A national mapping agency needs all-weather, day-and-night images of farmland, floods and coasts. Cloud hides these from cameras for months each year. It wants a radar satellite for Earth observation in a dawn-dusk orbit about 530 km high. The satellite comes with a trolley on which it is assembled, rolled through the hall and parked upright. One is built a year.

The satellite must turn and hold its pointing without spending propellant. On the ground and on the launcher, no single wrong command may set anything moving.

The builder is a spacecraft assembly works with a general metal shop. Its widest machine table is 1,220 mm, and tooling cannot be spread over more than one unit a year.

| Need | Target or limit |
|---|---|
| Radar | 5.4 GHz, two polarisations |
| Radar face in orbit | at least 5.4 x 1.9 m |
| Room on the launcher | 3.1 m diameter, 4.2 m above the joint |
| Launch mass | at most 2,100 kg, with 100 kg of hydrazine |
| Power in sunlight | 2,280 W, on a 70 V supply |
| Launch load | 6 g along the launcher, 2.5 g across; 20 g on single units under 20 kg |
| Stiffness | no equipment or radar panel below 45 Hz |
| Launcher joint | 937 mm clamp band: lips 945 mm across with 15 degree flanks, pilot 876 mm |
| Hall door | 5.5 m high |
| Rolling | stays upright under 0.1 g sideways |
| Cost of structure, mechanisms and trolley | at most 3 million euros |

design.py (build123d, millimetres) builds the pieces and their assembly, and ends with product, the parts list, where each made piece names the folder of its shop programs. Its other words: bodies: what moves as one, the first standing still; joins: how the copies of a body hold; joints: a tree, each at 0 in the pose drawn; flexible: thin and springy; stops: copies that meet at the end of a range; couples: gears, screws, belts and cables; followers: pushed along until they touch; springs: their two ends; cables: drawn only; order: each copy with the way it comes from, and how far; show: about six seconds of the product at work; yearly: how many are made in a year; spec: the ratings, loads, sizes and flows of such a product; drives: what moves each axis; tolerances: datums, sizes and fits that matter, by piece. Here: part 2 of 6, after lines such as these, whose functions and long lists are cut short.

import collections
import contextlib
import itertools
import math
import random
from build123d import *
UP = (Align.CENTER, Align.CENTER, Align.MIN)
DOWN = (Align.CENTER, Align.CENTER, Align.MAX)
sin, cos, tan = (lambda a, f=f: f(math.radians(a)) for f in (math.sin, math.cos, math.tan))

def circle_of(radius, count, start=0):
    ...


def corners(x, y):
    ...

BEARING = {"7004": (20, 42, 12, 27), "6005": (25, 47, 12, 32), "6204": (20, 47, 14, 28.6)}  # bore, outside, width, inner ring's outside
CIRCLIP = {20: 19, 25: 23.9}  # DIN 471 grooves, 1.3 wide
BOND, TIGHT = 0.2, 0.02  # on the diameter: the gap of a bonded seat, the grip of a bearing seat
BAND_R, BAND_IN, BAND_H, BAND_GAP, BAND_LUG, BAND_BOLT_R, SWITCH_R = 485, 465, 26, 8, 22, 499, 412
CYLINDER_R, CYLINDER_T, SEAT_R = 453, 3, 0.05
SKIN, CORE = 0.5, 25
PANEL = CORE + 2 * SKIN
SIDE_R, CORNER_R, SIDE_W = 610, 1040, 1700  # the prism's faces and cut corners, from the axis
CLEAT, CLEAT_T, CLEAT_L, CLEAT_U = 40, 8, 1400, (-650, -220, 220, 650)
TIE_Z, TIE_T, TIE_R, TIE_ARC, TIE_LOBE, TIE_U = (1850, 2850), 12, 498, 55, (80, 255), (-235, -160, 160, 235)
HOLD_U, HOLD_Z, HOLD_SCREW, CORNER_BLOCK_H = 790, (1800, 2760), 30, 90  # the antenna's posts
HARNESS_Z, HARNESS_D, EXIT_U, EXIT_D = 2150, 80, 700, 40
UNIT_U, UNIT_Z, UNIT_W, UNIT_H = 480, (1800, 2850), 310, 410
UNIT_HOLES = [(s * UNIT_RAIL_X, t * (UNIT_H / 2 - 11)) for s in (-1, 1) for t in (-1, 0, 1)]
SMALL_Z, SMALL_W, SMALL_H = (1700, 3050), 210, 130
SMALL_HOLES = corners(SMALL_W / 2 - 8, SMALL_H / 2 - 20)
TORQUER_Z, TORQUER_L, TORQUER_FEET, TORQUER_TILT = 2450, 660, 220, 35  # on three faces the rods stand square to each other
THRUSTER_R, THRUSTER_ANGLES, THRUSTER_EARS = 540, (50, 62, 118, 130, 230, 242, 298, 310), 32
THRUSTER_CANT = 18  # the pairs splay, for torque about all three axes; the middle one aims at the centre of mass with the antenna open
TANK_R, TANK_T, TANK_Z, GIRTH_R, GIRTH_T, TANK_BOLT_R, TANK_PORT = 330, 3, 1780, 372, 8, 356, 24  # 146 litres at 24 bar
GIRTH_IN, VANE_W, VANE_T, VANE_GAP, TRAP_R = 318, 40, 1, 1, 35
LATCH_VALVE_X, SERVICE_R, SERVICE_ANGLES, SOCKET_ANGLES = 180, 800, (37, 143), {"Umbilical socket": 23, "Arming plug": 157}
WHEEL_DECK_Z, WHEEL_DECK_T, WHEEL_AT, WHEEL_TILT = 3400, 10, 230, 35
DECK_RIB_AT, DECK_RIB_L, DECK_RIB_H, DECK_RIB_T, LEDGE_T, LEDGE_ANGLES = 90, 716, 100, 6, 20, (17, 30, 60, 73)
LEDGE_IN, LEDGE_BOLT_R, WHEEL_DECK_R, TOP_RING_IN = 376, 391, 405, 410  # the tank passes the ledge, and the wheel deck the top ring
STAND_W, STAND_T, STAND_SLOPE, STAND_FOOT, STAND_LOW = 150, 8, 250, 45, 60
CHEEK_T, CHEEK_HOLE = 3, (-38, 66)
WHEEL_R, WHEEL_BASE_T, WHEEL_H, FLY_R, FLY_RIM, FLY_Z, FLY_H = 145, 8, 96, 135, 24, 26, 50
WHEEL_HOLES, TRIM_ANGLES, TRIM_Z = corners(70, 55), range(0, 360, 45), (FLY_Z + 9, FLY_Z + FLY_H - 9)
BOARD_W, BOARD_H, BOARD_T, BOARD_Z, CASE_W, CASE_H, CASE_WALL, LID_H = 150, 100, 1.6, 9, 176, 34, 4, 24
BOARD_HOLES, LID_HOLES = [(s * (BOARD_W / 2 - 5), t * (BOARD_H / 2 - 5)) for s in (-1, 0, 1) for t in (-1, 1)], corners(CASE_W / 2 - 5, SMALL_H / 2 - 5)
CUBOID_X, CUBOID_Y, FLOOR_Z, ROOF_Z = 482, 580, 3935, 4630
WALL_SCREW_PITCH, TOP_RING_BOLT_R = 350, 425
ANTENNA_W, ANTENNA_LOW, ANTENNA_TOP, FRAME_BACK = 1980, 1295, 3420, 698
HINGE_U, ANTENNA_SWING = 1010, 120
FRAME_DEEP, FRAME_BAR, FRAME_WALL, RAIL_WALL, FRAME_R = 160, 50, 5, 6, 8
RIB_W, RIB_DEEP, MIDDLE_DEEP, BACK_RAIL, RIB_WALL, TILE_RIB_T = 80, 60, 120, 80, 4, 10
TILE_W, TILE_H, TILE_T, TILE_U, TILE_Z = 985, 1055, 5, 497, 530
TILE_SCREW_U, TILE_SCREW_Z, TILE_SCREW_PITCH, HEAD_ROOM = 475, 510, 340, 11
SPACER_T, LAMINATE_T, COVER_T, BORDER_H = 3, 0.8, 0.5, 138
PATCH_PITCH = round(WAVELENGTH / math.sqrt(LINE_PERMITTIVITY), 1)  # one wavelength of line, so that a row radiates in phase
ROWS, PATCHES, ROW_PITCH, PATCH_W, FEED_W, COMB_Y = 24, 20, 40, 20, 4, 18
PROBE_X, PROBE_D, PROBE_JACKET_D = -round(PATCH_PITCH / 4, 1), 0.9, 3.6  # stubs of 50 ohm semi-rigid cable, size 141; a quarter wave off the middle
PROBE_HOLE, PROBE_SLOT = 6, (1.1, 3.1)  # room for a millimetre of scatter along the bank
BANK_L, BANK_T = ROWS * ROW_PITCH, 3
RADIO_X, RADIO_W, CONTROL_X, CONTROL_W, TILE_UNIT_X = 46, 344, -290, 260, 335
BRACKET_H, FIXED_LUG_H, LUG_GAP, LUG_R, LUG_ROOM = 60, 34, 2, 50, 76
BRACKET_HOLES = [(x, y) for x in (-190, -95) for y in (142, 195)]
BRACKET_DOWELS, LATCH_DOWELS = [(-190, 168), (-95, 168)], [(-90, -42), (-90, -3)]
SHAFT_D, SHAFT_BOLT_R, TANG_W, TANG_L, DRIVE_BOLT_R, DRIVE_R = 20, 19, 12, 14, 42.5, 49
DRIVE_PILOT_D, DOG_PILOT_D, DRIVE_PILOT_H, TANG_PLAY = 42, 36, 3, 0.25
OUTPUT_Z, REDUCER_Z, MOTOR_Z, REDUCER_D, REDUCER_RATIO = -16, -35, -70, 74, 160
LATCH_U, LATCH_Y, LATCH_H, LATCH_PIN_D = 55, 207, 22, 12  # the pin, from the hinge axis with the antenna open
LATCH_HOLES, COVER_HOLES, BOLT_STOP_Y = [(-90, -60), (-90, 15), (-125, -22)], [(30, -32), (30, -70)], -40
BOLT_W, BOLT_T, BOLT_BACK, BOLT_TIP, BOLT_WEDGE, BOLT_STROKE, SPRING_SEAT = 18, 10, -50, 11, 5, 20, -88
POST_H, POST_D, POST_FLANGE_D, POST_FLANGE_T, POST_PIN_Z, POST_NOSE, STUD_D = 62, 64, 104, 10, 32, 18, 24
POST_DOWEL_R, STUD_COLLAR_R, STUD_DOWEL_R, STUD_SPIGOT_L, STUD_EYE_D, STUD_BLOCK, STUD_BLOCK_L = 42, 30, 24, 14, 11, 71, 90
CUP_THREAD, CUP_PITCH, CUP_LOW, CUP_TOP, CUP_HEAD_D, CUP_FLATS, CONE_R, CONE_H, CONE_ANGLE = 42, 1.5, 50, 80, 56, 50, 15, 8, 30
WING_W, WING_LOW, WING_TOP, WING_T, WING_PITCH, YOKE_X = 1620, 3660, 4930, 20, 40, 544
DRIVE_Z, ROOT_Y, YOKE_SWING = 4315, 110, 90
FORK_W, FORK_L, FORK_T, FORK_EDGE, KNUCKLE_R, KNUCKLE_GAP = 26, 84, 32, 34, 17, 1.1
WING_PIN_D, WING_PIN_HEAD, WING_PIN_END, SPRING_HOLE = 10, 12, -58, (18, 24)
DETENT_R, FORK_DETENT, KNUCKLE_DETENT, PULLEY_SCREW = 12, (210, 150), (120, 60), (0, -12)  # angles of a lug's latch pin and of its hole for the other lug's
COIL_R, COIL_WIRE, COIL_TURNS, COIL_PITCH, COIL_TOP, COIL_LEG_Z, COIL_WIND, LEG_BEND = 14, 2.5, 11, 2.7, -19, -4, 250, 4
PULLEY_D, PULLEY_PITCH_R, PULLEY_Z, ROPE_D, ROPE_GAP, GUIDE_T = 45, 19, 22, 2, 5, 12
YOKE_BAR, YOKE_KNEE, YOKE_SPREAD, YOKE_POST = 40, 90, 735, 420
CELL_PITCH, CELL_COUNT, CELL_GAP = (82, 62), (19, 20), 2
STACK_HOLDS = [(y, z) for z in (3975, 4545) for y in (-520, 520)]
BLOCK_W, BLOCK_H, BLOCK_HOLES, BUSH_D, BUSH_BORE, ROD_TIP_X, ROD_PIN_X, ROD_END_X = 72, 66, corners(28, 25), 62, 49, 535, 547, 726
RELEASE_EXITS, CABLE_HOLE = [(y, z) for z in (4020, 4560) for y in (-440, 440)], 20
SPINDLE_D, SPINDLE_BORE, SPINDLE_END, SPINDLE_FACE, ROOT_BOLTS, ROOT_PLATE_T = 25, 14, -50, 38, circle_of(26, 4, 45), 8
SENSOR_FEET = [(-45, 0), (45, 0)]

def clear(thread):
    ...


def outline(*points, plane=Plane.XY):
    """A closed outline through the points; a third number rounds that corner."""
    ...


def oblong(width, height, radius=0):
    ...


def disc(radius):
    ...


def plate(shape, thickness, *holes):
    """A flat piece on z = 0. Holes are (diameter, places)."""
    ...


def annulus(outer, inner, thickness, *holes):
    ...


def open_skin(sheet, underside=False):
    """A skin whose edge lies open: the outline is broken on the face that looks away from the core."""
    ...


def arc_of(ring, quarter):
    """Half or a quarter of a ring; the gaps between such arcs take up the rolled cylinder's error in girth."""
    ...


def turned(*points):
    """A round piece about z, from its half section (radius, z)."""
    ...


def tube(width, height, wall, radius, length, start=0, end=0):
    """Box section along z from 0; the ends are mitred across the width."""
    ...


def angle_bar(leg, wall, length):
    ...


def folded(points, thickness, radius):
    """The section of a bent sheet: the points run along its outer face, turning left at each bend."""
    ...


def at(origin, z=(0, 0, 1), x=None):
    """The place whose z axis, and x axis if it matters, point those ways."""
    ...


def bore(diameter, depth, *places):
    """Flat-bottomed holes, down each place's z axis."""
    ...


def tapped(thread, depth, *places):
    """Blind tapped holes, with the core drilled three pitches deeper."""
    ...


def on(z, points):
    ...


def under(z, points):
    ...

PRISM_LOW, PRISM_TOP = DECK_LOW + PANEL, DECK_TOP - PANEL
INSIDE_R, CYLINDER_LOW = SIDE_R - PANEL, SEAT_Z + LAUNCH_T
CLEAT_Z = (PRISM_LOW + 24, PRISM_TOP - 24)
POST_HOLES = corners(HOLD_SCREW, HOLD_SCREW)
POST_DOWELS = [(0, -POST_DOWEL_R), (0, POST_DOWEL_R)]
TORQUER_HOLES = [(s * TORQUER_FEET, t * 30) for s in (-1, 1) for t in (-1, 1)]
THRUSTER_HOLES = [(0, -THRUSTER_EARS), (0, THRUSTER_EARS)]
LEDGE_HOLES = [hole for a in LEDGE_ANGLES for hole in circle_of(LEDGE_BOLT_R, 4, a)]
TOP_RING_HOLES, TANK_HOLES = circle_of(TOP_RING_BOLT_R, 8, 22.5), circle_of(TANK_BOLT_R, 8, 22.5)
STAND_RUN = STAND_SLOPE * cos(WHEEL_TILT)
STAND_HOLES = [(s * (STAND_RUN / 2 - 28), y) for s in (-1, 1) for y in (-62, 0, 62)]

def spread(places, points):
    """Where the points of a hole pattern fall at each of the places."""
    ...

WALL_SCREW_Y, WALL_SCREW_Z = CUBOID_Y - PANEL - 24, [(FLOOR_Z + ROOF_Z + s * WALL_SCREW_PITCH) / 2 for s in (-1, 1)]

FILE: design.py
def make_panel_tie():
    """Bonded round the cylinder, which it stiffens; a side panel is screwed to its two lobes, beside a row of units, and the harness passes between them.
    With two ties and its edge screws, the heaviest panel's first mode is 55 Hz."""
    near, far = TIE_LOBE
    with BuildPart() as tie:
        with BuildSketch():
            Circle(TIE_R)
            for s in (-1, 1):
                add(outline((s * near, 0), (s * far, 0), (s * far, INSIDE_R, 5), (s * near, INSIDE_R, 5)))
            add(outline((0, 0), *[circle_of(2 * TIE_R, 1, 90 + a)[0] for a in (-TIE_ARC, 0, TIE_ARC)]), mode=Mode.INTERSECT)
            Circle(CYLINDER_R + SEAT_R, mode=Mode.SUBTRACT)
            with Locations(*[(s * (near + far) / 2, TIE_R + 20) for s in (-1, 1)]):
                Circle(32, mode=Mode.SUBTRACT)
        extrude(amount=TIE_T)
        tapped(6, 17, *[at((u, INSIDE_R, TIE_T / 2), (0, 1, 0)) for u in TIE_U])
    return tie.part


def make_deck_cleat():
    with BuildPart() as cleat:
        add(angle_bar(CLEAT, CLEAT_T, CLEAT_L))
        bore(8, CLEAT_T, *[at((0, CLEAT_Z[0] - PRISM_LOW, CLEAT_L / 2 + u), (-1, 0, 0)) for u in CLEAT_U])
    return cleat.part


def make_cuboid_post():
    length = ROOF_Z - FLOOR_Z - 2 * PANEL
    with BuildPart() as post:
        add(angle_bar(CLEAT, CLEAT_T, length))
        bore(8, CLEAT_T, *[at((0, CUBOID_Y - PANEL - WALL_SCREW_Y, length / 2 + s * WALL_SCREW_PITCH / 2), (-1, 0, 0)) for s in (-1, 1)])
    return post.part


def make_cuboid_cleat():
    return angle_bar(25, 2, 2 * (CUBOID_X - PANEL - CLEAT - 6))


def make_grommet(wall):
    r, lip = CABLE_HOLE / 2, -wall - 0.2
    return turned((r - 2, lip - 2.5), (r - 0.5, lip - 2.5), (r + 0.8, lip), (r, lip), (r, 0), (r + 4, 0), (r + 4, 2), (r - 2, 2))


# ---------------------------------------------------------------- propulsion


def make_tank_dome():
    with BuildPart() as dome:
        Sphere(TANK_R)
        Sphere(TANK_R - TANK_T, mode=Mode.SUBTRACT)
        split(bisect_by=Plane.XY, keep=Keep.BOTTOM)
        bore(TANK_PORT, TANK_R, Pos(0, 0, -1))
    return dome.part


def make_tank_girth_ring():
    return annulus(GIRTH_R, GIRTH_IN, GIRTH_T, (8, TANK_HOLES))


def make_tank_vane():
    """Four of them wick the weightless liquid along the wall to the trap; the gap to the wall narrows toward the outlet."""
    edge = TANK_R - TANK_T - VANE_GAP
    with BuildPart() as vane:
        with BuildSketch():
            with Locations((0, -GIRTH_T / 2)):
                Circle(edge)
                Circle(edge - VANE_W, mode=Mode.SUBTRACT)
            with Locations((TRAP_R + 2, 0)):
                Rectangle(TANK_R, 2 * TANK_R, align=(Align.MIN, Align.CENTER), mode=Mode.INTERSECT)
            with Locations((GIRTH_IN, 0)):
                Rectangle(VANE_W, GIRTH_T + BOND, align=(Align.MIN, Align.CENTER), mode=Mode.SUBTRACT)
        extrude(amount=VANE_T)
    return vane.part


def make_propellant_trap():
    """A can of fine screen on the outlet, which passes liquid and holds back the gas."""
    return turned((3, 0), (11, 0), (TRAP_R, 4), (TRAP_R, 45), (0, 45), (0, 44), (TRAP_R - 1, 44), (TRAP_R - 1, 5), (11, 1), (3, 1))


def make_tank_heater():
    """A ring of foil on the lower dome, which keeps the hydrazine above 8 C."""
    with BuildPart() as heater:
        Sphere(TANK_R + 0.4)
        Sphere(TANK_R + 0.05, mode=Mode.SUBTRACT)
        split(bisect_by=Plane.XY.offset(-TANK_R * cos(20)), keep=Keep.TOP)
        split(bisect_by=Plane.XY.offset(-TANK_R * cos(35)), keep=Keep.BOTTOM)
    return heater.part


def make_tank_port():
    spigot = TANK_PORT / 2 - 0.2
    return turned((3, -4), (spigot, -4), (spigot, 0), (16, 0), (16, 3), (6, 3), (6, 21.5), (5.5, 22), (3, 22))


def make_tank_mount():
    return arc_of(annulus(CYLINDER_R - CYLINDER_T - SEAT_R, TANK_R + 10, 15, (clear(8), TANK_HOLES), (40, circle_of(410, 12, 15))), True)


def make_thruster_beam():
    return plate(oblong(2 * (CYLINDER_R - 7), 90, 3), 10, (40, [(0, 0)]), (12, [(-SWITCH_R, 0), (SWITCH_R, 0)]), (5, spread([Pos(x, 0) for x in (0, LATCH_VALVE_X, -SWITCH_R, SWITCH_R)], THRUSTER_HOLES)))


def make_thruster():
    """The flange's seat is on z = 0; the nozzle points up, and is canted toward -y."""
    with BuildPart() as thruster:
        add(turned((0, -72), (4, -72), (4, -60), (17, -60), (17, 0), (8, 4), (8, 14), (14, 16), (14, 42), (4, 46), (0, 46)))
        add(plate(oblong(40, 2 * THRUSTER_EARS + 16, 10), 4, (clear(5), THRUSTER_HOLES)))
        with Locations(Pos(0, 0, 40) * Rot(THRUSTER_CANT, 0, 0)):
            add(turned((0, 0), (4, 0), (4, 9), (15, 36), (14, 36), (0, 9)))
    return thruster.part


def make_latch_valve():
    with BuildPart() as valve:
        add(plate(oblong(50, 2 * THRUSTER_EARS + 16, 8), 4, (clear(5), THRUSTER_HOLES)))
        Cylinder(19, 70, align=UP)
        with Locations(at((0, 0, 22), (1, 0, 0))):
            Cylinder(12, 90)
    return valve.part


def make_service_valve():
    """One fills the hydrazine and one the gas; they hang under the bottom deck, outside the launcher ring."""
    with BuildPart() as valve:
        add(turned((0, -16), (3, -16), (3, 0), (9, 0), (9, 26), (11, 26), (11, 44), (10, 45), (0, 45)))
        add(plate(oblong(30, 2 * THRUSTER_EARS + 16, 8), 4, (clear(5), THRUSTER_HOLES)))
    return valve.part


def make_deck_socket(height):
    """Under the bottom deck: one charges the batteries from the ground, and one takes the plug that arms batteries and pullers."""
    with BuildPart() as socket:
        add(turned((0, -24), (16, -24), (16, 0), (20, 0), (20, height - 1), (19, height), (0, height)))
        add(plate(oblong(46, 2 * THRUSTER_EARS + 16, 8), 4, (clear(5), THRUSTER_HOLES)))
    return socket.part


# ---------------------------------------------------------------- reaction wheels, 50 N m s at 4500 rpm

# At 20 g a rotor puts 1.9 kN on its two angular contact bearings, a quarter of what they bear at rest, and 86 N m on its spindle's flange.
STATOR_Z, STATOR_R, STATOR_H, ROTOR_R = 25, 42.5, 13, 25.5
WHEEL_BEARING_Z, WHEEL_BEARING_W, WHEEL_SPACER_T, RING_SEAT_R = (26, 64), BEARING["7004"][2], 3, 13.3
WELL_Z, AXLE_FLANGE_R, AXLE_FLANGE_T, AXLE_BOLTS, WHEEL_LEAD_R = 10, 28, 8, circle_of(21, 6, 30), 33
HUB_PILOT_R, HUB_HOLES, WHEEL_NUT_Z = 27, circle_of(38, 6), WHEEL_BEARING_Z[1] + WHEEL_BEARING_W + WHEEL_SPACER_T
WHEEL_THREAD = (16, 1.5, WHEEL_NUT_Z, WHEEL_NUT_Z + 10)


def make_wheel_deck():
    """With its ribs and the boxed stands, its first mode lies at 88 Hz; the wheels run up to 75."""
    stands = spread([Rot(0, 0, 90 * k) * Pos(WHEEL_AT, 0) for k in range(4)], STAND_HOLES)
    return annulus(WHEEL_DECK_R, HARNESS_D, WHEEL_DECK_T, (clear(6), stands + LEDGE_HOLES), (160, circle_of(285, 4, 45)))


def make_wheel_deck_rib():
    """Four of them are halved into each other, and welded under the deck."""
    x, y, slot = DECK_RIB_L / 2, DECK_RIB_H / 2, DECK_RIB_T / 2 + 0.15
    notches = [(s * DECK_RIB_AT + dx, dy) for s in (1, -1) for dx, dy in ((slot, y), (slot, -0.15), (-slot, -0.15), (-slot, y))]
    return plate(outline((-x, -y), (x, -y), (x, y), *notches, (-x, y)), DECK_RIB_T)


def make_wheel_ledge():
    return arc_of(annulus(CYLINDER_R - CYLINDER_T - SEAT_R, LEDGE_IN, LEDGE_T, (6, LEDGE_HOLES)), True)


def stand_face():
    """The middle of the stand's slanted face."""
    return Pos(0, 0, STAND_LOW + STAND_SLOPE * sin(WHEEL_TILT) / 2) * Rot(0, WHEEL_TILT, 0)


def make_wheel_stand():
    """A slanted face on two legs, whose feet turn inward."""
    x, high = STAND_RUN / 2, STAND_LOW + STAND_SLOPE * sin(WHEEL_TILT)
    with BuildPart() as stand:
        extrude(Plane.XZ * folded([(x - STAND_FOOT, 0), (x, 0), (x, STAND_LOW), (-x, high), (-x, 0), (STAND_FOOT - x, 0)], STAND_T, 14), amount=STAND_W / 2, both=True)
        bore(6, STAND_T, *on(STAND_T, STAND_HOLES))
        bore(clear(6), STAND_T, *[stand_face() * Pos(*p) for p in WHEEL_HOLES])
        bore(2 * WHEEL_LEAD_R + 10, STAND_T, stand_face())
        for u, y in WHEEL_HOLES[::3]:  # the driver reaches the upper screws through the tall leg
            head = (stand_face() * Pos(u, y)).position
            with BuildSketch(Plane.YZ.offset(-x)):
                with Locations((y, head.Z - (head.X + x - STAND_T / 2) / tan(WHEEL_TILT))):
                    SlotOverall(36, 16, rotation=90)
            extrude(amount=STAND_T, mode=Mode.SUBTRACT)
    return stand.part


def make_stand_cheek():
    """Welded to each side of a stand, which it turns into a box. The motor's leads pass its hole."""
    x, high = STAND_RUN / 2 - 2, STAND_LOW + STAND_SLOPE * sin(WHEEL_TILT)
    return plate(outline((-x, 2, 20), (x, 2, 20), (x, STAND_LOW - 1, 20), (-x, high - 4, 20)), CHEEK_T, (50, [CHEEK_HOLE]))


def make_wheel_base():
    seat, top, pilot = STATOR_R + 0.05, STATOR_Z + STATOR_H, BEARING["7004"][0] / 2
    with BuildPart() as base:
        add(turned((pilot, 0), (WHEEL_R - 0.5, 0), (WHEEL_R, 0.5), (WHEEL_R, WHEEL_BASE_T - 0.5), (WHEEL_R - 0.5, WHEEL_BASE_T), (STATOR_R + 7, WHEEL_BASE_T), (STATOR_R + 7, top), (seat + 0.5, top), (seat, top - 0.5), (seat, STATOR_Z),
                   (STATOR_R - 1.2, STATOR_Z), (STATOR_R - 1.2, WELL_Z), (pilot + 0.5, WELL_Z), (pilot, WELL_Z - 0.5)))
        bore(6, WHEEL_BASE_T, *on(WHEEL_BASE_T, WHEEL_HOLES))
        bore(clear(5), WELL_Z, *on(WELL_Z, AXLE_BOLTS))
        bore(7, WELL_Z, Pos(WHEEL_LEAD_R, 0, WELL_Z))  # for the motor's leads
    return base.part


def make_wheel_spindle():
    """Stands on its flange, on a pilot and six screws."""
    r, low, top, flange = BEARING["7004"][0] / 2, WHEEL_BEARING_Z[0], WHEEL_BEARING_Z[1] + WHEEL_BEARING_W - 0.3, WELL_Z + AXLE_FLANGE_T
    d, _, start, end = WHEEL_THREAD
    with BuildPart() as spindle:
        add(turned((0, 2), (r - 0.5, 2), (r - 0.02, 2.5), (r - 0.02, WELL_Z), (AXLE_FLANGE_R, WELL_Z), (AXLE_FLANGE_R, flange), (RING_SEAT_R, flange), (RING_SEAT_R, low), (r, low), (r, top - 0.5), (r - 0.5, top),
                   (d / 2 - 1.1, top), (d / 2 - 1.1, start), (d / 2, start), (d / 2, end - 1), (d / 2 - 1, end), (0, end)))
        bore(5, AXLE_FLANGE_T, *on(flange, AXLE_BOLTS))
    return spindle.part


def make_wheel_spacer():
    return annulus(RING_SEAT_R, WHEEL_THREAD[0] / 2 + 0.1, WHEEL_SPACER_T)


def make_wheel_sleeve():
    """Takes the nut's pull from inner ring to inner ring. It is lapped to the hub's shoulder until the pair, back to back, has 100 N of preload."""
    r, length = BEARING["7004"][0] / 2 + 0.05, WHEEL_BEARING_Z[1] - WHEEL_BEARING_Z[0] - WHEEL_BEARING_W
    return turned((r, 0), (RING_SEAT_R, 0), (RING_SEAT_R, length), (r, length))


def make_wheel_hub():
    """The rotor's centre of mass lies between its two bearings."""
    low, high, web, end = WHEEL_BEARING_Z[0] + WHEEL_BEARING_W, WHEEL_BEARING_Z[1], FLY_Z + FLY_H - 6, STATOR_Z - 2
    seat, nose, pilot = (BEARING["7004"][1] - TIGHT) / 2, ROTOR_R - 0.05, HUB_PILOT_R + TIGHT / 2
    with BuildPart() as hub:
        add(turned((seat + 0.3, end), (nose - 0.5, end), (nose, end + 0.5), (nose, end + STATOR_H + 4), (HUB_PILOT_R, end + STATOR_H + 4), (HUB_PILOT_R, web - 8), (46, web - 8), (46, web), (pilot, web), (pilot, web + 5.5), (pilot - 0.5, web + 6),
                   (seat + 0.3, web + 6), (seat, web + 5.7), (seat, high), (seat - 2.5, high), (seat - 2.5, low), (seat, low), (seat, WHEEL_BEARING_Z[0]), (seat + 0.3, WHEEL_BEARING_Z[0] - 1)))
        bore(5, 8, *on(web, HUB_HOLES))
    return hub.part


def trim_places(angles):
    return [Rot(0, 0, a) * at((FLY_R, 0, z), (1, 0, 0)) for z in TRIM_Z for a in angles]


def make_flywheel():
    """Pressed on its hub. The rotor is then spun on its own bearings, and balanced to 1 g cm (2.2 N at full speed) by two screws, ground to weight, in each ring of holes."""
    top, bore_r = FLY_Z + FLY_H, HUB_PILOT_R
    with BuildPart() as wheel:
        add(turned((FLY_R - FLY_RIM, FLY_Z), (FLY_R - 1, FLY_Z), (FLY_R, FLY_Z + 1), (FLY_R, top - 1), (FLY_R - 1, top), (bore_r, top), (bore_r, top - 5.5), (bore_r + 0.5, top - 6), (FLY_R - FLY_RIM, top - 6)))
        bore(clear(5), 6, *on(top, HUB_HOLES))
        tapped(6, 11, *trim_places(TRIM_ANGLES))
    return wheel.part


def make_wheel_cover():
    r = WHEEL_R + BOND / 2
    return turned((0, 0), (r, 0, 14), (r, WHEEL_H), (r + 1.5, WHEEL_H), (r + 1.5, -1.5, 15.5), (0, -1.5))


def make_wheel_motor_stator():
    inner, outer, gap, tall = 32.8, STATOR_R - 2.2, 31.5, 5.5
    with BuildPart() as stator:
        add(turned((gap, 0), (inner, 0), (inner, -tall), (outer, -tall), (outer, 0), (STATOR_R, 0), (STATOR_R, STATOR_H), (outer, STATOR_H), (outer, STATOR_H + tall), (inner, STATOR_H + tall), (inner, STATOR_H), (gap, STATOR_H)))
        for z in (-tall, STATOR_H + tall):
            with Locations((0, 0, z)):
                with PolarLocations((inner + outer) / 2, 18):
                    Box(10, 1, 8, mode=Mode.SUBTRACT)  # between the coils
    return stator.part


def make_wheel_motor_rotor():
    top = STATOR_H + 2
    return turned((ROTOR_R + 0.3, -2), (30.9, -2), (30.9, top), (ROTOR_R + 0.3, top), (ROTOR_R, top - 0.3), (ROTOR_R, -1.7))


# ---------------------------------------------------------------- electronics


def make_unit(depth, trays, small=False):
    """A stack of trays on a flange, with a row of sockets on the side toward the harness."""
    width, height, holes = (SMALL_W, SMALL_H, SMALL_HOLES) if small else (UNIT_W, UNIT_H, UNIT_HOLES)
    w, h, step = width - 40, height - 10 if small else height - 40, (depth - 5) / trays
    with BuildPart() as unit:
        add(plate(oblong(width, height, 6), 5, (clear(5), holes)))
        extrude(oblong(w - 3, h - 3, 4), amount=depth - 1)
        for k in range(trays):
            extrude(Plane.XY.offset(7 + k * step) * oblong(w, h, 5), amount=step - 2)
            with Locations(*[(x, h / 2, 6 + (k + 0.5) * step) for x in (-w / 4, w / 4)]):
                Box(54, 10, 12)
    return unit.part


def make_magnetic_torquer():
    with BuildPart() as rod:
        with Locations(at((0, 0, 26), (1, 0, 0))):
            Cylinder(17, TORQUER_L)
        with Locations((-TORQUER_FEET, 0), (TORQUER_FEET, 0)):
            Box(20, 76, 5, align=UP)
            Box(20, 44, 48, align=UP)
        bore(clear(5), 5, *on(5, TORQUER_HOLES))
    return rod.part


def case_room():
    """Inside the walls, with a land in each corner for the lid's screws."""
    x, y = CASE_W / 2 - CASE_WALL, SMALL_H / 2 - CASE_WALL
    return outline(*[(sx * px, sy * py, 3.5) for sx, sy in corners(1, 1) for px, py in ((x, y - 8), (x - 8, y))[:: 1 if sx * sy > 0 else -1]])


def make_mechanism_case():
    with BuildPart() as case:
        add(plate(oblong(SMALL_W, SMALL_H, 6), 5, (clear(5), SMALL_HOLES)))
        extrude(oblong(CASE_W, SMALL_H, 6), amount=CASE_H)
        extrude(Plane.XY.offset(BOARD_Z) * case_room(), amount=CASE_H, mode=Mode.SUBTRACT)
        x, y = BOARD_W / 2 - 10, BOARD_H / 2 - 10
        well = [(sx * px, sy * py, 3.5) for sx, sy in corners(1, 1) for px, py in ((x + 12, y), (x, y), (x, y + 12), (6, y + 12), (6, y))[:: 1 if sx * sy > 0 else -1]]
        extrude(Plane.XY.offset(4) * outline(*well), amount=CASE_H, mode=Mode.SUBTRACT)  # the board lies on six ledges
        tapped(3, 5, *on(BOARD_Z, BOARD_HOLES))
        tapped(3, 8, *on(CASE_H, LID_HOLES))
    return case.part


def make_mechanism_lid():
    """A tray, open side up; it leaves 30 mm over the mated plugs for their wires to bend."""
    with BuildPart() as lid:
        extrude(oblong(CASE_W, SMALL_H, 6), amount=LID_H)
        extrude(Plane.XY.offset(2) * case_room(), amount=LID_H, mode=Mode.SUBTRACT)
        with Locations((0, -SMALL_H / 2, LID_H)):
            Box(60, 12, 36, mode=Mode.SUBTRACT)  # for the harness
        bore(clear(3), LID_H, *on(LID_H, LID_HOLES))
    return lid.part


def make_mechanism_board():
    return plate(oblong(BOARD_W, BOARD_H), BOARD_T, (3.2, BOARD_HOLES))


# ---------------------------------------------------------------- radar antenna

HINGE_Y, ANTENNA_MID = HINGE_U * tan(30), (ANTENNA_LOW + ANTENNA_TOP) / 2
FRAME_FRONT, ANTENNA_H = FRAME_BACK + FRAME_DEEP, ANTENNA_TOP - ANTENNA_LOW
FACE_Y = FRAME_FRONT + TILE_T + SPACER_T + LAMINATE_T
RAIL_L, STILE_L = ANTENNA_W - 2 * FRAME_BAR, ANTENNA_H - 2 * FRAME_BAR
TILE_RIB_X = (-3 * PATCH_PITCH, 5 * PATCH_PITCH)  # between the banks, and between patches; a tile's +x is toward its stile
TILE_SCREW_X, TILE_SCREW_Y = (-TILE_SCREW_U, *TILE_RIB_X, TILE_SCREW_U), [k * TILE_SCREW_PITCH - TILE_SCREW_Z for k in range(4)]
TILE_HOLES = [(x, y) for x in TILE_SCREW_X for y in TILE_SCREW_Y]
RAIL_TAPS = [s * (TILE_U + x) for s in (-1, 1) for x in TILE_SCREW_X]
RIB_L, RIB_TAPS = (STILE_L - RIB_W) / 2, [TILE_Z + y - RIB_W / 2 for y in TILE_SCREW_Y[1:3]]
ROW_Y = [(k - (ROWS - 1) / 2) * ROW_PITCH for k in range(ROWS)]
PROBES = [probe for y in ROW_Y for probe in ((PROBE_X, y), (0, y + math.copysign(COMB_Y, y)))]  # horizontal and vertical polarisation
RADIO_HOLES, CONTROL_HOLES = (corners(w / 2 - 8, 12 * ROW_PITCH - 20) for w in (RADIO_W, CONTROL_W))
TILE_UNIT_HOLES = [(0, -140), (0, 140)]
HINGE_Z = (ANTENNA_LOW + FRAME_BAR, ANTENNA_TOP - FRAME_BAR - BRACKET_H)
DRIVE_BOLTS, SHAFT_BOLTS, OUTPUT_BOLTS, MOTOR_BOLTS = circle_of(DRIVE_BOLT_R, 4, 45), circle_of(SHAFT_BOLT_R, 4, 45), circle_of(23, 4, 45), circle_of(14, 4, 45)


def make_frame_end_rail():
    """Along z; its outer face is at +x and its front at +y. All of a frame's holes are drilled and reamed after welding, in one jig."""
    out, wall, middle = FRAME_BAR / 2, RAIL_WALL, FRAME_BACK + FRAME_DEEP / 2
    both = lambda points, x: [at((x, HINGE_Y + y - middle, ANTENNA_W / 2 + s * (HINGE_U + u)), (1, 0, 0)) for s in (-1, 1) for u, y in points]
    with BuildPart() as rail:
        add(tube(FRAME_BAR, FRAME_DEEP, wall, FRAME_R, ANTENNA_W))
        bore(15, wall, *both(BRACKET_HOLES + BRACKET_DOWELS, out))
        bore(10, wall, *both(BRACKET_DOWELS, wall - out))
        bore(8, wall, *both([(LATCH_U + x, LATCH_Y + y) for x, y in LATCH_DOWELS], out))
        bore(clear(8), wall, *both(BRACKET_HOLES, wall - out))
        bore(6, wall, *both([(LATCH_U + x, LATCH_Y + y) for x, y in LATCH_HOLES], out))
        bore(10.2, wall, *both([(-LATCH_U, LATCH_Y)], out))
        screw_x = TILE_Z + TILE_SCREW_Z - ANTENNA_H / 2 + out
        bore(5, wall, *[at((screw_x, FRAME_DEEP / 2, ANTENNA_W / 2 + u), (0, 1, 0)) for u in RAIL_TAPS])
    return rail.part

def make_frame_stile():
    x = TILE_U + TILE_SCREW_U - (ANTENNA_W - FRAME_BAR) / 2
    with BuildPart() as stile:
        add(tube(FRAME_BAR, FRAME_DEEP, FRAME_WALL, FRAME_R, STILE_L))
        bore(5, FRAME_WALL, *[at((x, FRAME_DEEP / 2, STILE_L / 2 + s * (TILE_Z + y)), (0, 1, 0)) for s in (-1, 1) for y in TILE_SCREW_Y[:3]])
    return stile.part


def make_frame_middle_rail():
    with BuildPart() as rail:
        add(tube(RIB_W, MIDDLE_DEEP, FRAME_WALL, FRAME_R, RAIL_L))
        bore(5, FRAME_WALL, *[at((s * (TILE_Z - TILE_SCREW_Z), MIDDLE_DEEP / 2, RAIL_L / 2 + u), (0, 1, 0)) for s in (-1, 1) for u in RAIL_TAPS if abs(u) < RAIL_L / 2])
        bore(5, FRAME_WALL, *[at((0, -MIDDLE_DEEP / 2, RAIL_L / 2 + u), (0, -1, 0)) for u, _ in SENSOR_FEET])  # for the divider
    return rail.part


def make_frame_rib():
    with BuildPart() as rib:
        add(tube(RIB_W, RIB_DEEP, FRAME_WALL, FRAME_R, RIB_L))
        bore(5, FRAME_WALL, *[at((s * (TILE_U - TILE_SCREW_U), RIB_DEEP / 2, z), (0, 1, 0)) for s in (-1, 1) for z in RIB_TAPS])
    return rib.part


def make_tile_rib():
    """Stands on edge behind a tile, and is welded to the rails at its ends and to the back rail that it crosses. The tile lies on y = 0."""
    deep = FRAME_DEEP - BACK_RAIL
    with BuildPart() as rib:
        add(plate(outline((0, 0), (0, -deep), (RIB_L, -deep), (RIB_L, 0)), TILE_RIB_T, (40, [(x, -44) for x in range(50, 900, 65)])))
        tapped(5, 10, *[at((x, 0, TILE_RIB_T / 2), (0, 1, 0)) for x in RIB_TAPS])
    return rib.part


def make_frame_back_rail():
    """The studs' seats and dowel holes are reamed through wall and block after welding."""
    half = BACK_RAIL / 2
    holes = lambda way, out=0: [at((way[0] * half, way[1] * half, RAIL_L / 2 + s * (HOLD_U + out)), (*way, 0)) for s in (-1, 1)]
    with BuildPart() as rail:
        add(tube(BACK_RAIL, BACK_RAIL, RIB_WALL, FRAME_R, RAIL_L))
        bore(22, RIB_WALL, *holes((0, 1)), *holes((1, 0)), *holes((-1, 0)))  # for the screw's head, and two plug welds
        bore(STUD_D, RIB_WALL, *holes((0, -1)))
        bore(5, RIB_WALL, *holes((0, -1), STUD_DOWEL_R))
    return rail.part


def make_stud_block():
    """Fills a back rail behind a stud, and leads its load into the side walls: 10 kN of shear at 7 g bear on the seat with 30 MPa."""
    back = lambda out=0: at((0, -STUD_BLOCK / 2, STUD_BLOCK_L / 2 + out), (0, -1, 0))
    with BuildPart() as block:
        extrude(oblong(STUD_BLOCK, STUD_BLOCK, 5), amount=STUD_BLOCK_L)
        bore(clear(12), STUD_BLOCK, back())
        bore(STUD_D, STUD_SPIGOT_L + 2, back())
        with Locations(back() * Pos(0, 0, -STUD_SPIGOT_L - 2)):
            Cone(0, STUD_D / 2, STUD_D / 2 / tan(59), align=DOWN, mode=Mode.SUBTRACT)  # the drill's point
        bore(5, STUD_SPIGOT_L, back(STUD_DOWEL_R))
    return block.part


def make_tile_plate():
    """Ground plane and heat spreader; the modules are on its +z side."""
    modules = spread([Pos(RADIO_X, 0)], RADIO_HOLES) + spread([Pos(CONTROL_X, 0)], CONTROL_HOLES) + spread([Pos(TILE_UNIT_X, 0)], TILE_UNIT_HOLES)
    return plate(oblong(TILE_W, TILE_H, 3), TILE_T, (clear(5), TILE_HOLES), (5, modules), (PROBE_HOLE, PROBES))


def make_tile_spacer():
    return plate(oblong(TILE_W, TILE_H), SPACER_T, (HEAD_ROOM, TILE_HOLES), (PROBE_JACKET_D, PROBES))


def make_patch_array():
    """An etched laminate with 24 separate rows of 20 patches. Each row has a line through its patches for one polarisation and a comb beside them for the other, each on its own probe."""
    with BuildPart() as array:
        add(plate(oblong(TILE_W, TILE_H), LAMINATE_T, (HEAD_ROOM, TILE_HOLES)))
        with BuildSketch(), Locations(*PROBES):
            SlotOverall(PROBE_SLOT[1], PROBE_SLOT[0], rotation=90)
        extrude(amount=LAMINATE_T, mode=Mode.SUBTRACT)
    return array.part


def make_module_bank(width, holes, depth):
    length = width / 2 - 22
    with BuildPart() as bank:
        with BuildSketch():
            Rectangle(width, BANK_L)
            with Locations(*holes):
                SlotOverall(clear(5) + 3, clear(5), rotation=90, mode=Mode.SUBTRACT)
        extrude(amount=BANK_T)
        with GridLocations(length + 10, ROW_PITCH, 2, ROWS):
            Box(length, ROW_PITCH - 4, BANK_T + depth, align=UP)
    return bank.part


def make_radar_module_bank():
    """Two dividers in the carrier, one for each polarisation, feed the 48 modules over equal paths; each ends in a probe whose jacket passes the plate and whose core is soldered to its row."""
    with BuildPart() as bank:
        add(make_module_bank(RADIO_W, RADIO_HOLES, 38))
        with Locations(*[(x - RADIO_X, y) for x, y in PROBES]):
            Cylinder(PROBE_JACKET_D / 2, TILE_T, align=DOWN)
            Cylinder(PROBE_D / 2, TILE_T + SPACER_T + LAMINATE_T, align=DOWN)
    return bank.part


def make_tile_control_unit():
    with BuildPart() as unit:
        add(plate(oblong(150, 300, 6), BANK_T, (clear(5), TILE_UNIT_HOLES)))
        extrude(oblong(150, 256, 6), amount=42)
    return unit.part


# ---------------------------------------------------------------- antenna hinges and their drives


def bracket_outline():
    """Round the hinge axis, reaching onto the rail at -x."""
    with BuildSketch() as sketch:
        add(outline((-210, 215, 8), (-210, 120, 8), *circle_of(LUG_R, 1, 229), *circle_of(LUG_R, 1, 55), (-76, 106, 14), (-76, 215, 8)))
        Circle(LUG_R)
        with Locations((-122, 92)):
            Circle(24, mode=Mode.SUBTRACT)
    return sketch.sketch


def bracket_blank(lug):
    with BuildPart() as bracket:
        extrude(bracket_outline(), amount=BRACKET_H)
        bore(2 * LUG_ROOM, BRACKET_H - lug, Pos(0, 0, BRACKET_H))
        tapped(8, 18, *on(BRACKET_H, BRACKET_HOLES), *under(0, BRACKET_HOLES))
        bore(10, BRACKET_H, *on(BRACKET_H, BRACKET_DOWELS))
    return bracket.part


def make_fixed_bracket(hand):
    _, seat, width, _ = BEARING["6204"]
    with BuildPart() as bracket:
        add(bracket_blank(FIXED_LUG_H))
        bore(seat - TIGHT, 2 * width, Pos(0, 0, FIXED_LUG_H))
        bore(DRIVE_PILOT_D, FIXED_LUG_H, Pos(0, 0, FIXED_LUG_H))
        tapped(5, 12, *under(0, DRIVE_BOLTS))
        if hand < 0:
            mirror(about=Plane.YZ, mode=Mode.REPLACE)
    return bracket.part


def make_moving_bracket(hand):
    """Drawn lug down; it is fitted the other way up."""
    with BuildPart() as bracket:
        add(bracket_blank(BRACKET_H - FIXED_LUG_H - LUG_GAP))
        bore(SHAFT_D, BRACKET_H, Pos(0, 0, BRACKET_H))
        tapped(5, 12, *under(0, SHAFT_BOLTS))
        if hand < 0:
            mirror(about=Plane.YZ, mode=Mode.REPLACE)
    return bracket.part


def make_hinge_shaft():
    r, groove, clip = SHAFT_D / 2, CIRCLIP[SHAFT_D] / 2, FIXED_LUG_H - 2 * BEARING["6204"][2]
    with BuildPart() as shaft:
        add(turned((0, -TANG_L), (r - 1, -TANG_L), (r, 1 - TANG_L), (r, clip - 1.3), (groove, clip - 1.3), (groove, clip), (r, clip), (r, BRACKET_H), (25, BRACKET_H), (25, BRACKET_H + 5.5), (24.5, BRACKET_H + 6), (0, BRACKET_H + 6)))
        bore(clear(5), 6, *on(BRACKET_H + 6, SHAFT_BOLTS))
        with Locations((0, -r - TANG_W / 2, 0), (0, r + TANG_W / 2, 0)):
            Box(2 * SHAFT_D, SHAFT_D, TANG_L, align=DOWN, mode=Mode.SUBTRACT)
    return shaft.part


def make_hinge_shim():
    """Lapped at assembly, so that both hinges of a line bear."""
    return annulus(14, SHAFT_D / 2 + 0.15, LUG_GAP)


def tang_slot():
    return oblong(SHAFT_D + 8, TANG_W + TANG_PLAY, 3.2)


def make_drive_dog():
    with BuildPart() as dog:
        Cylinder(30, 12, align=UP)
        Cylinder(DOG_PILOT_D / 2 - 0.02, DRIVE_PILOT_H - 0.5, align=DOWN)
        extrude(tang_slot(), amount=12, both=True, mode=Mode.SUBTRACT)
        bore(clear(5), 12, *on(12, OUTPUT_BOLTS))
        bore(10, 6, *on(12, OUTPUT_BOLTS))
    return dog.part


def make_drive_collar():
    """Its spigot centres the reducer in the bracket's bore, within 0.1 of the shaft."""
    r, height, pilot = REDUCER_D / 2 + 0.03, -REDUCER_Z - 8, DRIVE_PILOT_D / 2 - 0.02
    top = height + DRIVE_PILOT_H
    with BuildPart() as collar:
        add(turned((r + 0.5, 0), (DRIVE_R, 0), (DRIVE_R, height), (pilot, height), (pilot, top - 0.5), (pilot - 0.5, top), (16, top), (16, height - 3), (r, height - 3), (r, 0.5)))
        bore(clear(5), height, *on(height, DRIVE_BOLTS))
    return collar.part


def make_motor_cup():
    r, height = REDUCER_D / 2 + 0.05, REDUCER_Z - MOTOR_Z
    with BuildPart() as cup:
        add(turned((11.05, 0), (DRIVE_R - 1, 0), (DRIVE_R, 1), (DRIVE_R, height), (r + 0.5, height), (r, height - 0.5), (r, 5), (11.05, 5)))
        bore(clear(5), height, *on(height, DRIVE_BOLTS))
        bore(clear(3), 5, *on(5, MOTOR_BOLTS))
    return cup.part


def make_reducer_housing():
    r = REDUCER_D / 2
    with BuildPart() as housing:
        add(turned((13.4, -25.5), (r - 0.8, -25.5), (r, -24.7), (r, 0), (DRIVE_R, 0), (DRIVE_R, 8), (r, 8), (r, 17.2), (r - 0.8, 18), (31.4, 18), (31.4, 2), (13.4, 2)))
        bore(clear(5), 8, *on(8, DRIVE_BOLTS))
    return housing.part


def make_reducer_output():
    top = OUTPUT_Z - REDUCER_Z
    with BuildPart() as output:
        add(turned((0, 2.3), (31, 2.3), (31, top - 0.5), (30.5, top), (0, top)))
        bore(DOG_PILOT_D, DRIVE_PILOT_H, Pos(0, 0, top))
        bore(5, 10, *on(top, OUTPUT_BOLTS))
    return output.part


def d_shaft(length, play=0):
    """An 8 mm motor shaft with its flat at +x."""
    with BuildPart() as shaft:
        Cylinder(4 + play, length, align=UP)
        with Locations((3 + play, 0, 5)):
            Box(4, 10, length, align=(Align.MIN, Align.CENTER, Align.MIN), mode=Mode.SUBTRACT)
    return shaft.part


def make_wave_generator():
    with BuildPart() as generator:
        add(turned((0, -25), (13, -25), (13, 2), (0, 2)))
        with Locations((0, 0, MOTOR_Z - REDUCER_Z)):
            add(d_shaft(26, 0.02), mode=Mode.SUBTRACT)
    return generator.part


def make_hinge_motor():
    with BuildPart() as motor:
        add(turned((0, -118), (16, -118), (16, -106), (17.8, -106), (17.8, -49), (18, -49), (18, 0), (11, 0), (11, 2), (4.1, 2), (4.1, -12), (0, -12)))
        bore(3, 7, *on(0, MOTOR_BOLTS))
    return motor.part


def make_motor_shaft(length):
    with BuildPart() as shaft:
        add(d_shaft(length))
        Cylinder(4, 11.9, align=DOWN)
    return shaft.part


def make_hinge_potentiometer():
    pilot = DRIVE_PILOT_D / 2 - 0.03
    with BuildPart() as case:
        add(turned((0, -19), (28, -19), (28, -3), (DRIVE_R, -3), (DRIVE_R, 0), (pilot, 0), (pilot, DRIVE_PILOT_H - 0.5), (pilot - 0.5, DRIVE_PILOT_H), (15, DRIVE_PILOT_H), (15, -2), (17.3, -2), (17.3, -16), (0, -16)))
        bore(clear(5), 3, *on(0, DRIVE_BOLTS[::2]))
    return case.part


def make_hinge_potentiometer_rotor():
    with BuildPart() as rotor:
        add(turned((0, -15.8), (17, -15.8), (17, -2.2), (0, -2.2)))
        extrude(tang_slot(), amount=-16, mode=Mode.SUBTRACT)
    return rotor.part


# ---------------------------------------------------------------- antenna latches and hold-downs

BOLT_X = LATCH_PIN_D / 2 - 0.2  # the root of the bolt's wedge
STUD_EYE_Z = POST_PIN_Z + 0.45


def make_latch_housing(hand):
    """The pin comes in along the curved slot and stops at its end, over the origin."""
    swing, home, slot = math.hypot(LATCH_U, LATCH_Y), math.degrees(math.atan2(LATCH_Y, LATCH_U)), LATCH_PIN_D + 1.4
    with BuildPart() as housing:
        with BuildSketch():
            add(outline((-135, -30, 8), (-95, -74, 8), (-20, -98, 8), (36, -98, 8), (36, 26, 8), (-98, 26, 8), (-135, -12, 8)))
            SlotArc(Edge.make_circle(swing, Plane((-LATCH_U, -LATCH_Y, 0)), home - 16, home - math.degrees(0.7 / swing)), slot, mode=Mode.SUBTRACT)
            with Locations((-48, -36)):
                Circle(22, mode=Mode.SUBTRACT)
        extrude(amount=LATCH_H)
        with Locations((-74, 0, 0)):
            Box(200, 300, 2, align=(Align.MIN, Align.CENTER, Align.MIN), mode=Mode.SUBTRACT)  # the moving frame passes under here
        with BuildSketch(Plane.XY.offset(LATCH_H)):
            with Locations((BOLT_X + BOLT_W / 2, BOLT_TIP + 4)):
                RectangleRounded(BOLT_W + 0.2, BOLT_TIP - BOLT_BACK + BOLT_STROKE + 8, 3.2, align=(Align.CENTER, Align.MAX))
            with Locations((BOLT_X + BOLT_W / 2, SPRING_SEAT)):
                Rectangle(BOLT_T, BOLT_BACK - SPRING_SEAT, align=(Align.CENTER, Align.MIN))
                RectangleRounded(BOLT_W, 7, 3.2, align=(Align.CENTER, Align.MIN))
        extrude(amount=-BOLT_T - 0.3, mode=Mode.SUBTRACT)
        bore(clear(6), LATCH_H, *on(LATCH_H, LATCH_HOLES))
        bore(8, LATCH_H, *on(LATCH_H, LATCH_DOWELS))
        bore(4, LATCH_H, *on(LATCH_H, COVER_HOLES))
        bore(5, LATCH_H, Pos(BOLT_X + BOLT_W / 2, BOLT_STOP_Y, LATCH_H))
        bore(6, 23, at((0, 26, 7), (0, 1, 0)))
        if hand < 0:
            mirror(about=Plane.YZ, mode=Mode.REPLACE)
    return housing.part


def make_latch_bolt():
    """Dry lubricated; pushing it back takes 3 N m at the hinge. Its wedge catches a pin that is 0.9 short of the stop, and draws it home."""
    nose = BOLT_X + (BOLT_TIP + 1) * tan(BOLT_WEDGE)
    with BuildPart() as bolt:
        with BuildSketch():
            add(outline((BOLT_X, BOLT_BACK), (BOLT_X + BOLT_W, BOLT_BACK), (BOLT_X + BOLT_W, -15), (nose + 0.8, BOLT_TIP), (nose, BOLT_TIP), (BOLT_X, -1)))
            with Locations((BOLT_X + BOLT_W / 2, BOLT_STOP_Y + BOLT_STROKE / 2)):
                SlotOverall(BOLT_STROKE + 5, 5.6, rotation=90, mode=Mode.SUBTRACT)  # its stops, on a dowel
        extrude(amount=BOLT_T)
    return bolt.part


def make_latch_spring():
    return annulus(4.5, 3.8, BOLT_BACK - SPRING_SEAT)


def make_latch_cover():
    return plate(outline((-2, -96, 4), (35, -96, 6), (35, -22, 4), (-2, -22, 4)), 3, (clear(4), COVER_HOLES))


def make_latch_pin():
    with BuildPart() as pin:
        add(turned((0, -16), (4.4, -16), (5, -15.4), (5, 0), (LATCH_PIN_D / 2, 0), (LATCH_PIN_D / 2, 25), (9, 25), (9, 33), (8, 34), (0, 34)))
        with BuildSketch(Plane.XY.offset(34)):
            RegularPolygon(3, 6, major_radius=False)
        extrude(amount=-5, mode=Mode.SUBTRACT)
    return pin.part


def make_latch_pin_washer():
    return annulus(8, 5.05, 1)


def make_latch_sensor():
    return turned((0, -18.8), (2.5, -18.8), (3, -18.3), (3, 0), (4.5, 0), (4.5, 10), (0, 10))


def make_antenna_post():
    """A pin across it holds the stud, and a cup that screws out of its top draws the stud tight against that pin.
    With its screws loose it finds its place on the panel's stud; then it is tightened, and reamed and dowelled with its pad."""
    r, hole, thread = POST_D / 2, STUD_D / 2 + 1, CUP_THREAD / 2
    with BuildPart() as post:
        add(turned((hole, 0), (POST_FLANGE_D / 2, 0), (POST_FLANGE_D / 2, POST_FLANGE_T), (r, POST_FLANGE_T), (r, POST_H - 1), (r - 1, POST_H), (thread, POST_H), (thread, CUP_LOW - 2), (thread + 0.25, CUP_LOW - 2), (thread + 0.25, CUP_LOW - 5), (hole, CUP_LOW - 5)))
        bore(clear(8), POST_FLANGE_T, *on(POST_FLANGE_T, POST_HOLES))
        bore(8, POST_FLANGE_T, *on(POST_FLANGE_T, POST_DOWELS))
        bore(20, r, at((r, 0, POST_PIN_Z), (1, 0, 0)))
        bore(10.2, r, at((-r, 0, POST_PIN_Z), (-1, 0, 0)))
    return post.part


def make_jacking_cup():
    """Once the pin is in, it is screwed up onto the stud's cone with a spanner and staked: 12 kN on the fixed panel, 6 kN on the folding ones."""
    r, head, under_head = CUP_THREAD / 2, CUP_HEAD_D / 2, POST_H + 6
    with BuildPart() as cup:
        add(turned((CONE_R, CUP_LOW), (r - 1, CUP_LOW), (r, CUP_LOW + 1), (r, under_head - 3), (r - 1.2, under_head - 3), (r - 1.2, under_head), (head, under_head), (head, CUP_TOP), (CONE_R + CONE_H * tan(CONE_ANGLE), CUP_TOP), (CONE_R, CUP_TOP - CONE_H)))
        with Locations(*[(0, s * (CUP_FLATS / 2 + 5), CUP_TOP) for s in (-1, 1)]):
            Box(CUP_HEAD_D, 10, CONE_H, align=DOWN, mode=Mode.SUBTRACT)
    return cup.part


def make_antenna_stud():
    """Its spigot centres it in the rail and a dowel clocks it. Drawn as it stands in its post: the cone is in the cup, and the pin lies at the bottom of the eye, which has 1 mm of room to take it."""
    r, base, collar, eye = STUD_D / 2, FRAME_BACK - SIDE_R, CUP_TOP + 2, at((STUD_D / 2, 0, STUD_EYE_Z), (1, 0, 0))
    end, spigot = base + STUD_SPIGOT_L, r - 0.015
    with BuildPart() as stud:
        add(turned((0, POST_PIN_Z - 16), (r - 3, POST_PIN_Z - 16), (r, POST_PIN_Z - 11), (r, CUP_TOP - CONE_H), (CONE_R, CUP_TOP - CONE_H), (CONE_R + (CONE_H + 2) * tan(CONE_ANGLE), collar), (STUD_COLLAR_R, collar), (STUD_COLLAR_R, base),
                   (spigot, base), (spigot, end - 1), (spigot - 1, end), (0, end)))
        tapped(12, 23, Pos(0, 0, end))
        bore(5.1, base - collar, Pos(STUD_DOWEL_R, 0, base))
        bore(STUD_EYE_D, STUD_D, eye)
        with Locations(eye):
            Cone(STUD_EYE_D / 2, STUD_EYE_D / 2 + 1.5, 1.5, align=DOWN, mode=Mode.SUBTRACT)
    return stud.part


def make_lock_pin():
    with BuildPart() as pin:
        add(turned((0, -60), (4, -60), (5, -59), (5, -POST_NOSE), (9, -POST_NOSE), (10, 1 - POST_NOSE), (10, -3), (8.8, -3), (8.8, 0), (14, 0), (14, 11), (13, 12), (0, 12)))
        with Locations((0, -21, 12), (0, 21, 12)):
            Box(40, 20, 8, align=DOWN, mode=Mode.SUBTRACT)
    return pin.part


def make_pin_puller(pin, stroke, nose):
    r, length = pin / 2 + 0.05, stroke + 16
    return turned((r, -nose), (pin - 0.6, -nose), (pin, 0.6 - nose), (pin, 0), (2.1 * pin, 0), (2.1 * pin, length - 2), (2.1 * pin - 2, length), (pin / 2 + 2, length), (pin / 2 + 2, length + 6), (0, length + 6), (0, stroke + 9), (pin + 0.1, stroke + 9), (pin + 0.1, 4), (r, 4))


def make_release_pin(pin, reach):
    """Under its preload it takes 1.5 kN (wing) or 1.8 kN (antenna) to pull, and 5 or 6 if its dry lubricant fails."""
    return turned((0, -reach), (pin / 2 - 0.8, -reach), (pin / 2, 0.8 - reach), (pin / 2, 4), (pin, 4), (pin, 9), (0, 9))


# ---------------------------------------------------------------- solar wings

WING_MID, WING_H = (WING_LOW + WING_TOP) / 2, WING_TOP - WING_LOW
ROOT_X, ROOT_Z, FORK_Y = YOKE_X - WING_PITCH / 2, DRIVE_Z - WING_PITCH / 2, (WING_W - FORK_W) / 2
HINGE_LOW, HINGE_HIGH = WING_LOW - FORK_EDGE, WING_TOP + FORK_EDGE
HEAD_LOW, FOOT_TOP = ROOT_Z - FORK_EDGE - YOKE_BAR, WING_LOW + YOKE_BAR
YOKE_LEAN = math.degrees(math.atan2(YOKE_SPREAD - YOKE_KNEE, HEAD_LOW - FOOT_TOP))
YOKE_ARM = (HEAD_LOW - FOOT_TOP) / cos(YOKE_LEAN)
BLOCK_L = YOKE_X + WING_PITCH / 2 - CUBOID_X
KNUCKLE_BACK, KNUCKLE_SCREWS = ROOT_X - (CUBOID_X - PANEL + SPINDLE_FACE + ROOT_PLATE_T), (-28, 38)


def make_wing_layer(thickness):
    """The honeycomb carries the sun's heat to the back skin, which stays within 7 K of the cells; a panel bows 3 mm."""
    return plate(Pos(0, WING_MID) * oblong(WING_W, WING_H), thickness, (BUSH_D + BOND, STACK_HOLDS))


def make_wing_skin():
    return open_skin(make_wing_layer(SKIN))


def tiled(width, height, tile, places):
    """Thin tiles bonded on a carrier film."""
    with BuildPart() as sheet:
        Box(width, height, 0.3, align=UP)
        with Locations(*on(0.3, places)):
            Box(*tile, 0.4, align=UP)
    return sheet.part


def make_solar_cell_strings():
    (dx, dy), (nx, ny) = CELL_PITCH, CELL_COUNT
    holds = [(y, z - WING_MID) for y, z in STACK_HOLDS]
    grid = [((i - (nx - 1) / 2) * dx, (j - (ny - 1) / 2) * dy) for i in range(nx) for j in range(ny)]
    cells = [(x, y) for x, y in grid if all(abs(x - u) > (dx + BUSH_D) / 2 or abs(y - v) > (dy + BUSH_D) / 2 for u, v in holds)]
    with BuildPart() as strings:
        add(tiled(nx * dx, ny * dy, (dx - CELL_GAP, dy - CELL_GAP), cells))
        bore(BUSH_D + 1, 1, *on(1, holds))
    return strings.part


def knuckle_features(pin, hole):
    """The lug is on the upper half; the other knuckle's lug passes under it."""
    low = KNUCKLE_GAP / 2
    bore(2 * KNUCKLE_R + 2, FORK_W, Pos(0, 0, low))
    bore(WING_PIN_D, FORK_W, Pos(0, 0, FORK_W / 2))
    for diameter, place in ((6, *circle_of(DETENT_R, 1, pin)), (3.4, *circle_of(DETENT_R, 1, hole)), (4, PULLEY_SCREW)):
        bore(diameter, FORK_W, Pos(*place, FORK_W / 2))
    bore(3, FORK_W, Pos(*SPRING_HOLE, FORK_W / 2))


def make_hinge_fork():
    """Two of these make a hinge; their faces on y = 0 meet when it is open."""
    mid, half, slot, root = WING_PITCH / 2, FORK_T / 2, (WING_T + BOND) / 2, FORK_EDGE - 3.5
    with BuildPart() as fork:
        with BuildSketch() as side:
            add(outline((0, 0), (mid + half, 0), (mid + half, FORK_L, 3), (mid + slot, FORK_L), (mid + slot, root, 3.4), (mid - slot, root, 3.4), (mid - slot, FORK_L), (mid - half, FORK_L, 3), (mid - half, 4)))
            Circle(KNUCKLE_R)
            fillet(side.vertices().sort_by_distance((mid - half, KNUCKLE_R))[0], 3.4)
            with Locations((KNUCKLE_R + 3.4, 0)):
                Circle(3.5, mode=Mode.SUBTRACT)
        extrude(amount=FORK_W / 2, both=True)
        knuckle_features(*FORK_DETENT)
    return fork.part


def make_root_knuckle():
    """The yoke's fork meets its face on x = 0 after a quarter turn."""
    with BuildPart() as knuckle:
        with BuildSketch() as side:
            add(outline((0, 0), (0, -38), (KNUCKLE_BACK, -38), (KNUCKLE_BACK, 46), (4, 46, 3), (4, 4)))
            Circle(KNUCKLE_R)
            fillet(side.vertices().sort_by_distance((4, KNUCKLE_R))[0], 3.4)
            with Locations((0, -KNUCKLE_R - 3.4)):
                Circle(3.5, mode=Mode.SUBTRACT)
        extrude(amount=FORK_W / 2, both=True)
        knuckle_features(*KNUCKLE_DETENT)
        tapped(5, 11, *[at((KNUCKLE_BACK, y, 0), (1, 0, 0)) for y in KNUCKLE_SCREWS])
    return knuckle.part


def make_wing_hinge_pin(slack=0):
    tight, free, head, top, end = WING_PIN_D / 2 + 0.02, 3.98, WING_PIN_HEAD / 2, PULLEY_Z + 5, WING_PIN_END - 2 * slack
    clip = end + 3
    return turned((0, end), (free - 0.5, end), (free, end + 0.5), (free, clip - 0.75), (3, clip - 0.75), (3, clip), (free, clip), (free, 1), (tight - 0.4, 1), (tight, 2), (tight, FORK_W / 2), (head, FORK_W / 2), (head, top - 1), (head - 0.4, top), (0, top))


def make_wing_hinge_bush():
    return turned((4, -8.5), (4.8, -8.5), (5, -7.9), (5, 0), (7.5, 0), (7.5, 1), (4, 1, 0.9))


def make_spring_arbor():
    """Its neck leaves room for a hooked probe, which pushes the latch pin back to fold the wing again."""
    low, top, r = WING_PIN_END + 3.1, -FORK_W / 2 - 0.1, COIL_R - COIL_WIRE
    return turned((4.1, low), (r - 0.5, low), (r, low + 0.5), (r, COIL_TOP + 1), (7.5, COIL_TOP + 1), (7.5, top), (4.1, top))


def make_wing_hinge_clip():
    with BuildPart() as clip:
        with BuildSketch():
            Circle(6)
            Circle(3, mode=Mode.SUBTRACT)
            Rectangle(8, 5.3, align=(Align.MIN, Align.CENTER), mode=Mode.SUBTRACT)
        extrude(amount=0.7)
    return clip.part


def make_detent_plunger():
    """Its pin rides on the other lug, and goes 3 mm into that lug's hole when the hinge is open; it is drawn pushed in."""
    with BuildPart() as plunger:
        add(turned((0, -0.4), (1.2, -0.4), (1.5, -0.1), (1.5, 0), (2.4, 0), (3, 0.6), (3, 12.4), (2.4, 13), (0, 13)))
        with Locations((0, 0, 13)):
            Box(7, 1, 3, mode=Mode.SUBTRACT)
    return plunger.part


COIL_LEG = math.sqrt(SPRING_HOLE[0] ** 2 + SPRING_HOLE[1] ** 2 - COIL_R**2)
COIL_START = math.degrees(math.atan2(*SPRING_HOLE[::-1]) - math.atan2(COIL_LEG, COIL_R))
COIL_WRAP = 360 * COIL_TURNS + 180 + 2 * COIL_START
COIL_LOW = COIL_TOP - COIL_PITCH * COIL_WRAP / 360


def make_wing_hinge_spring():
    """A torsion spring of 6.9 N mm a degree; both legs turn up into the forks. Folded, it is wound tighter by COIL_WIND: 1.7 N m, and 0.5 when open."""
    r = COIL_WIRE / 2
    with BuildPart() as spring:
        with Locations((0, 0, COIL_LOW - r - 0.05)):
            add(annulus(COIL_R + r + 0.05, COIL_R - r - 0.05, COIL_TOP - COIL_LOW + COIL_WIRE + 0.1))
        for side, z in ((1, COIL_TOP), (-1, COIL_LOW)):
            tip = (side * SPRING_HOLE[0], SPRING_HOLE[1])
            with BuildLine() as leg:
                FilletPolyline((*tip, COIL_LEG_Z), (*tip, z), (side * COIL_R * cos(COIL_START), COIL_R * sin(COIL_START), z), radius=LEG_BEND)
            sweep(Plane((*tip, COIL_LEG_Z)) * disc(r), leg.line)
    return spring.part


def make_pulley(diameter, pitch_r):
    """Screwed to its fork. The groove takes two turns of rope, whose swaged ball sits in the hole at the rim."""
    r, root, hole, low, top, groove = diameter / 2, pitch_r - ROPE_D / 2, WING_PIN_HEAD / 2 + 0.05, PULLEY_Z - 5, PULLEY_Z + 5, ROPE_D + 0.25
    with BuildPart() as pulley:
        add(turned((hole, FORK_W / 2), (15.5, FORK_W / 2), (15.5, low), (r, low), (r, PULLEY_Z - groove), (root, PULLEY_Z - groove), (root, PULLEY_Z + groove), (r, PULLEY_Z + groove), (r, top - 0.5), (r - 0.5, top), (hole, top)))
        bore(clear(4), top, *on(top, [PULLEY_SCREW, (0, r - 4.2)]))
    return pulley.part
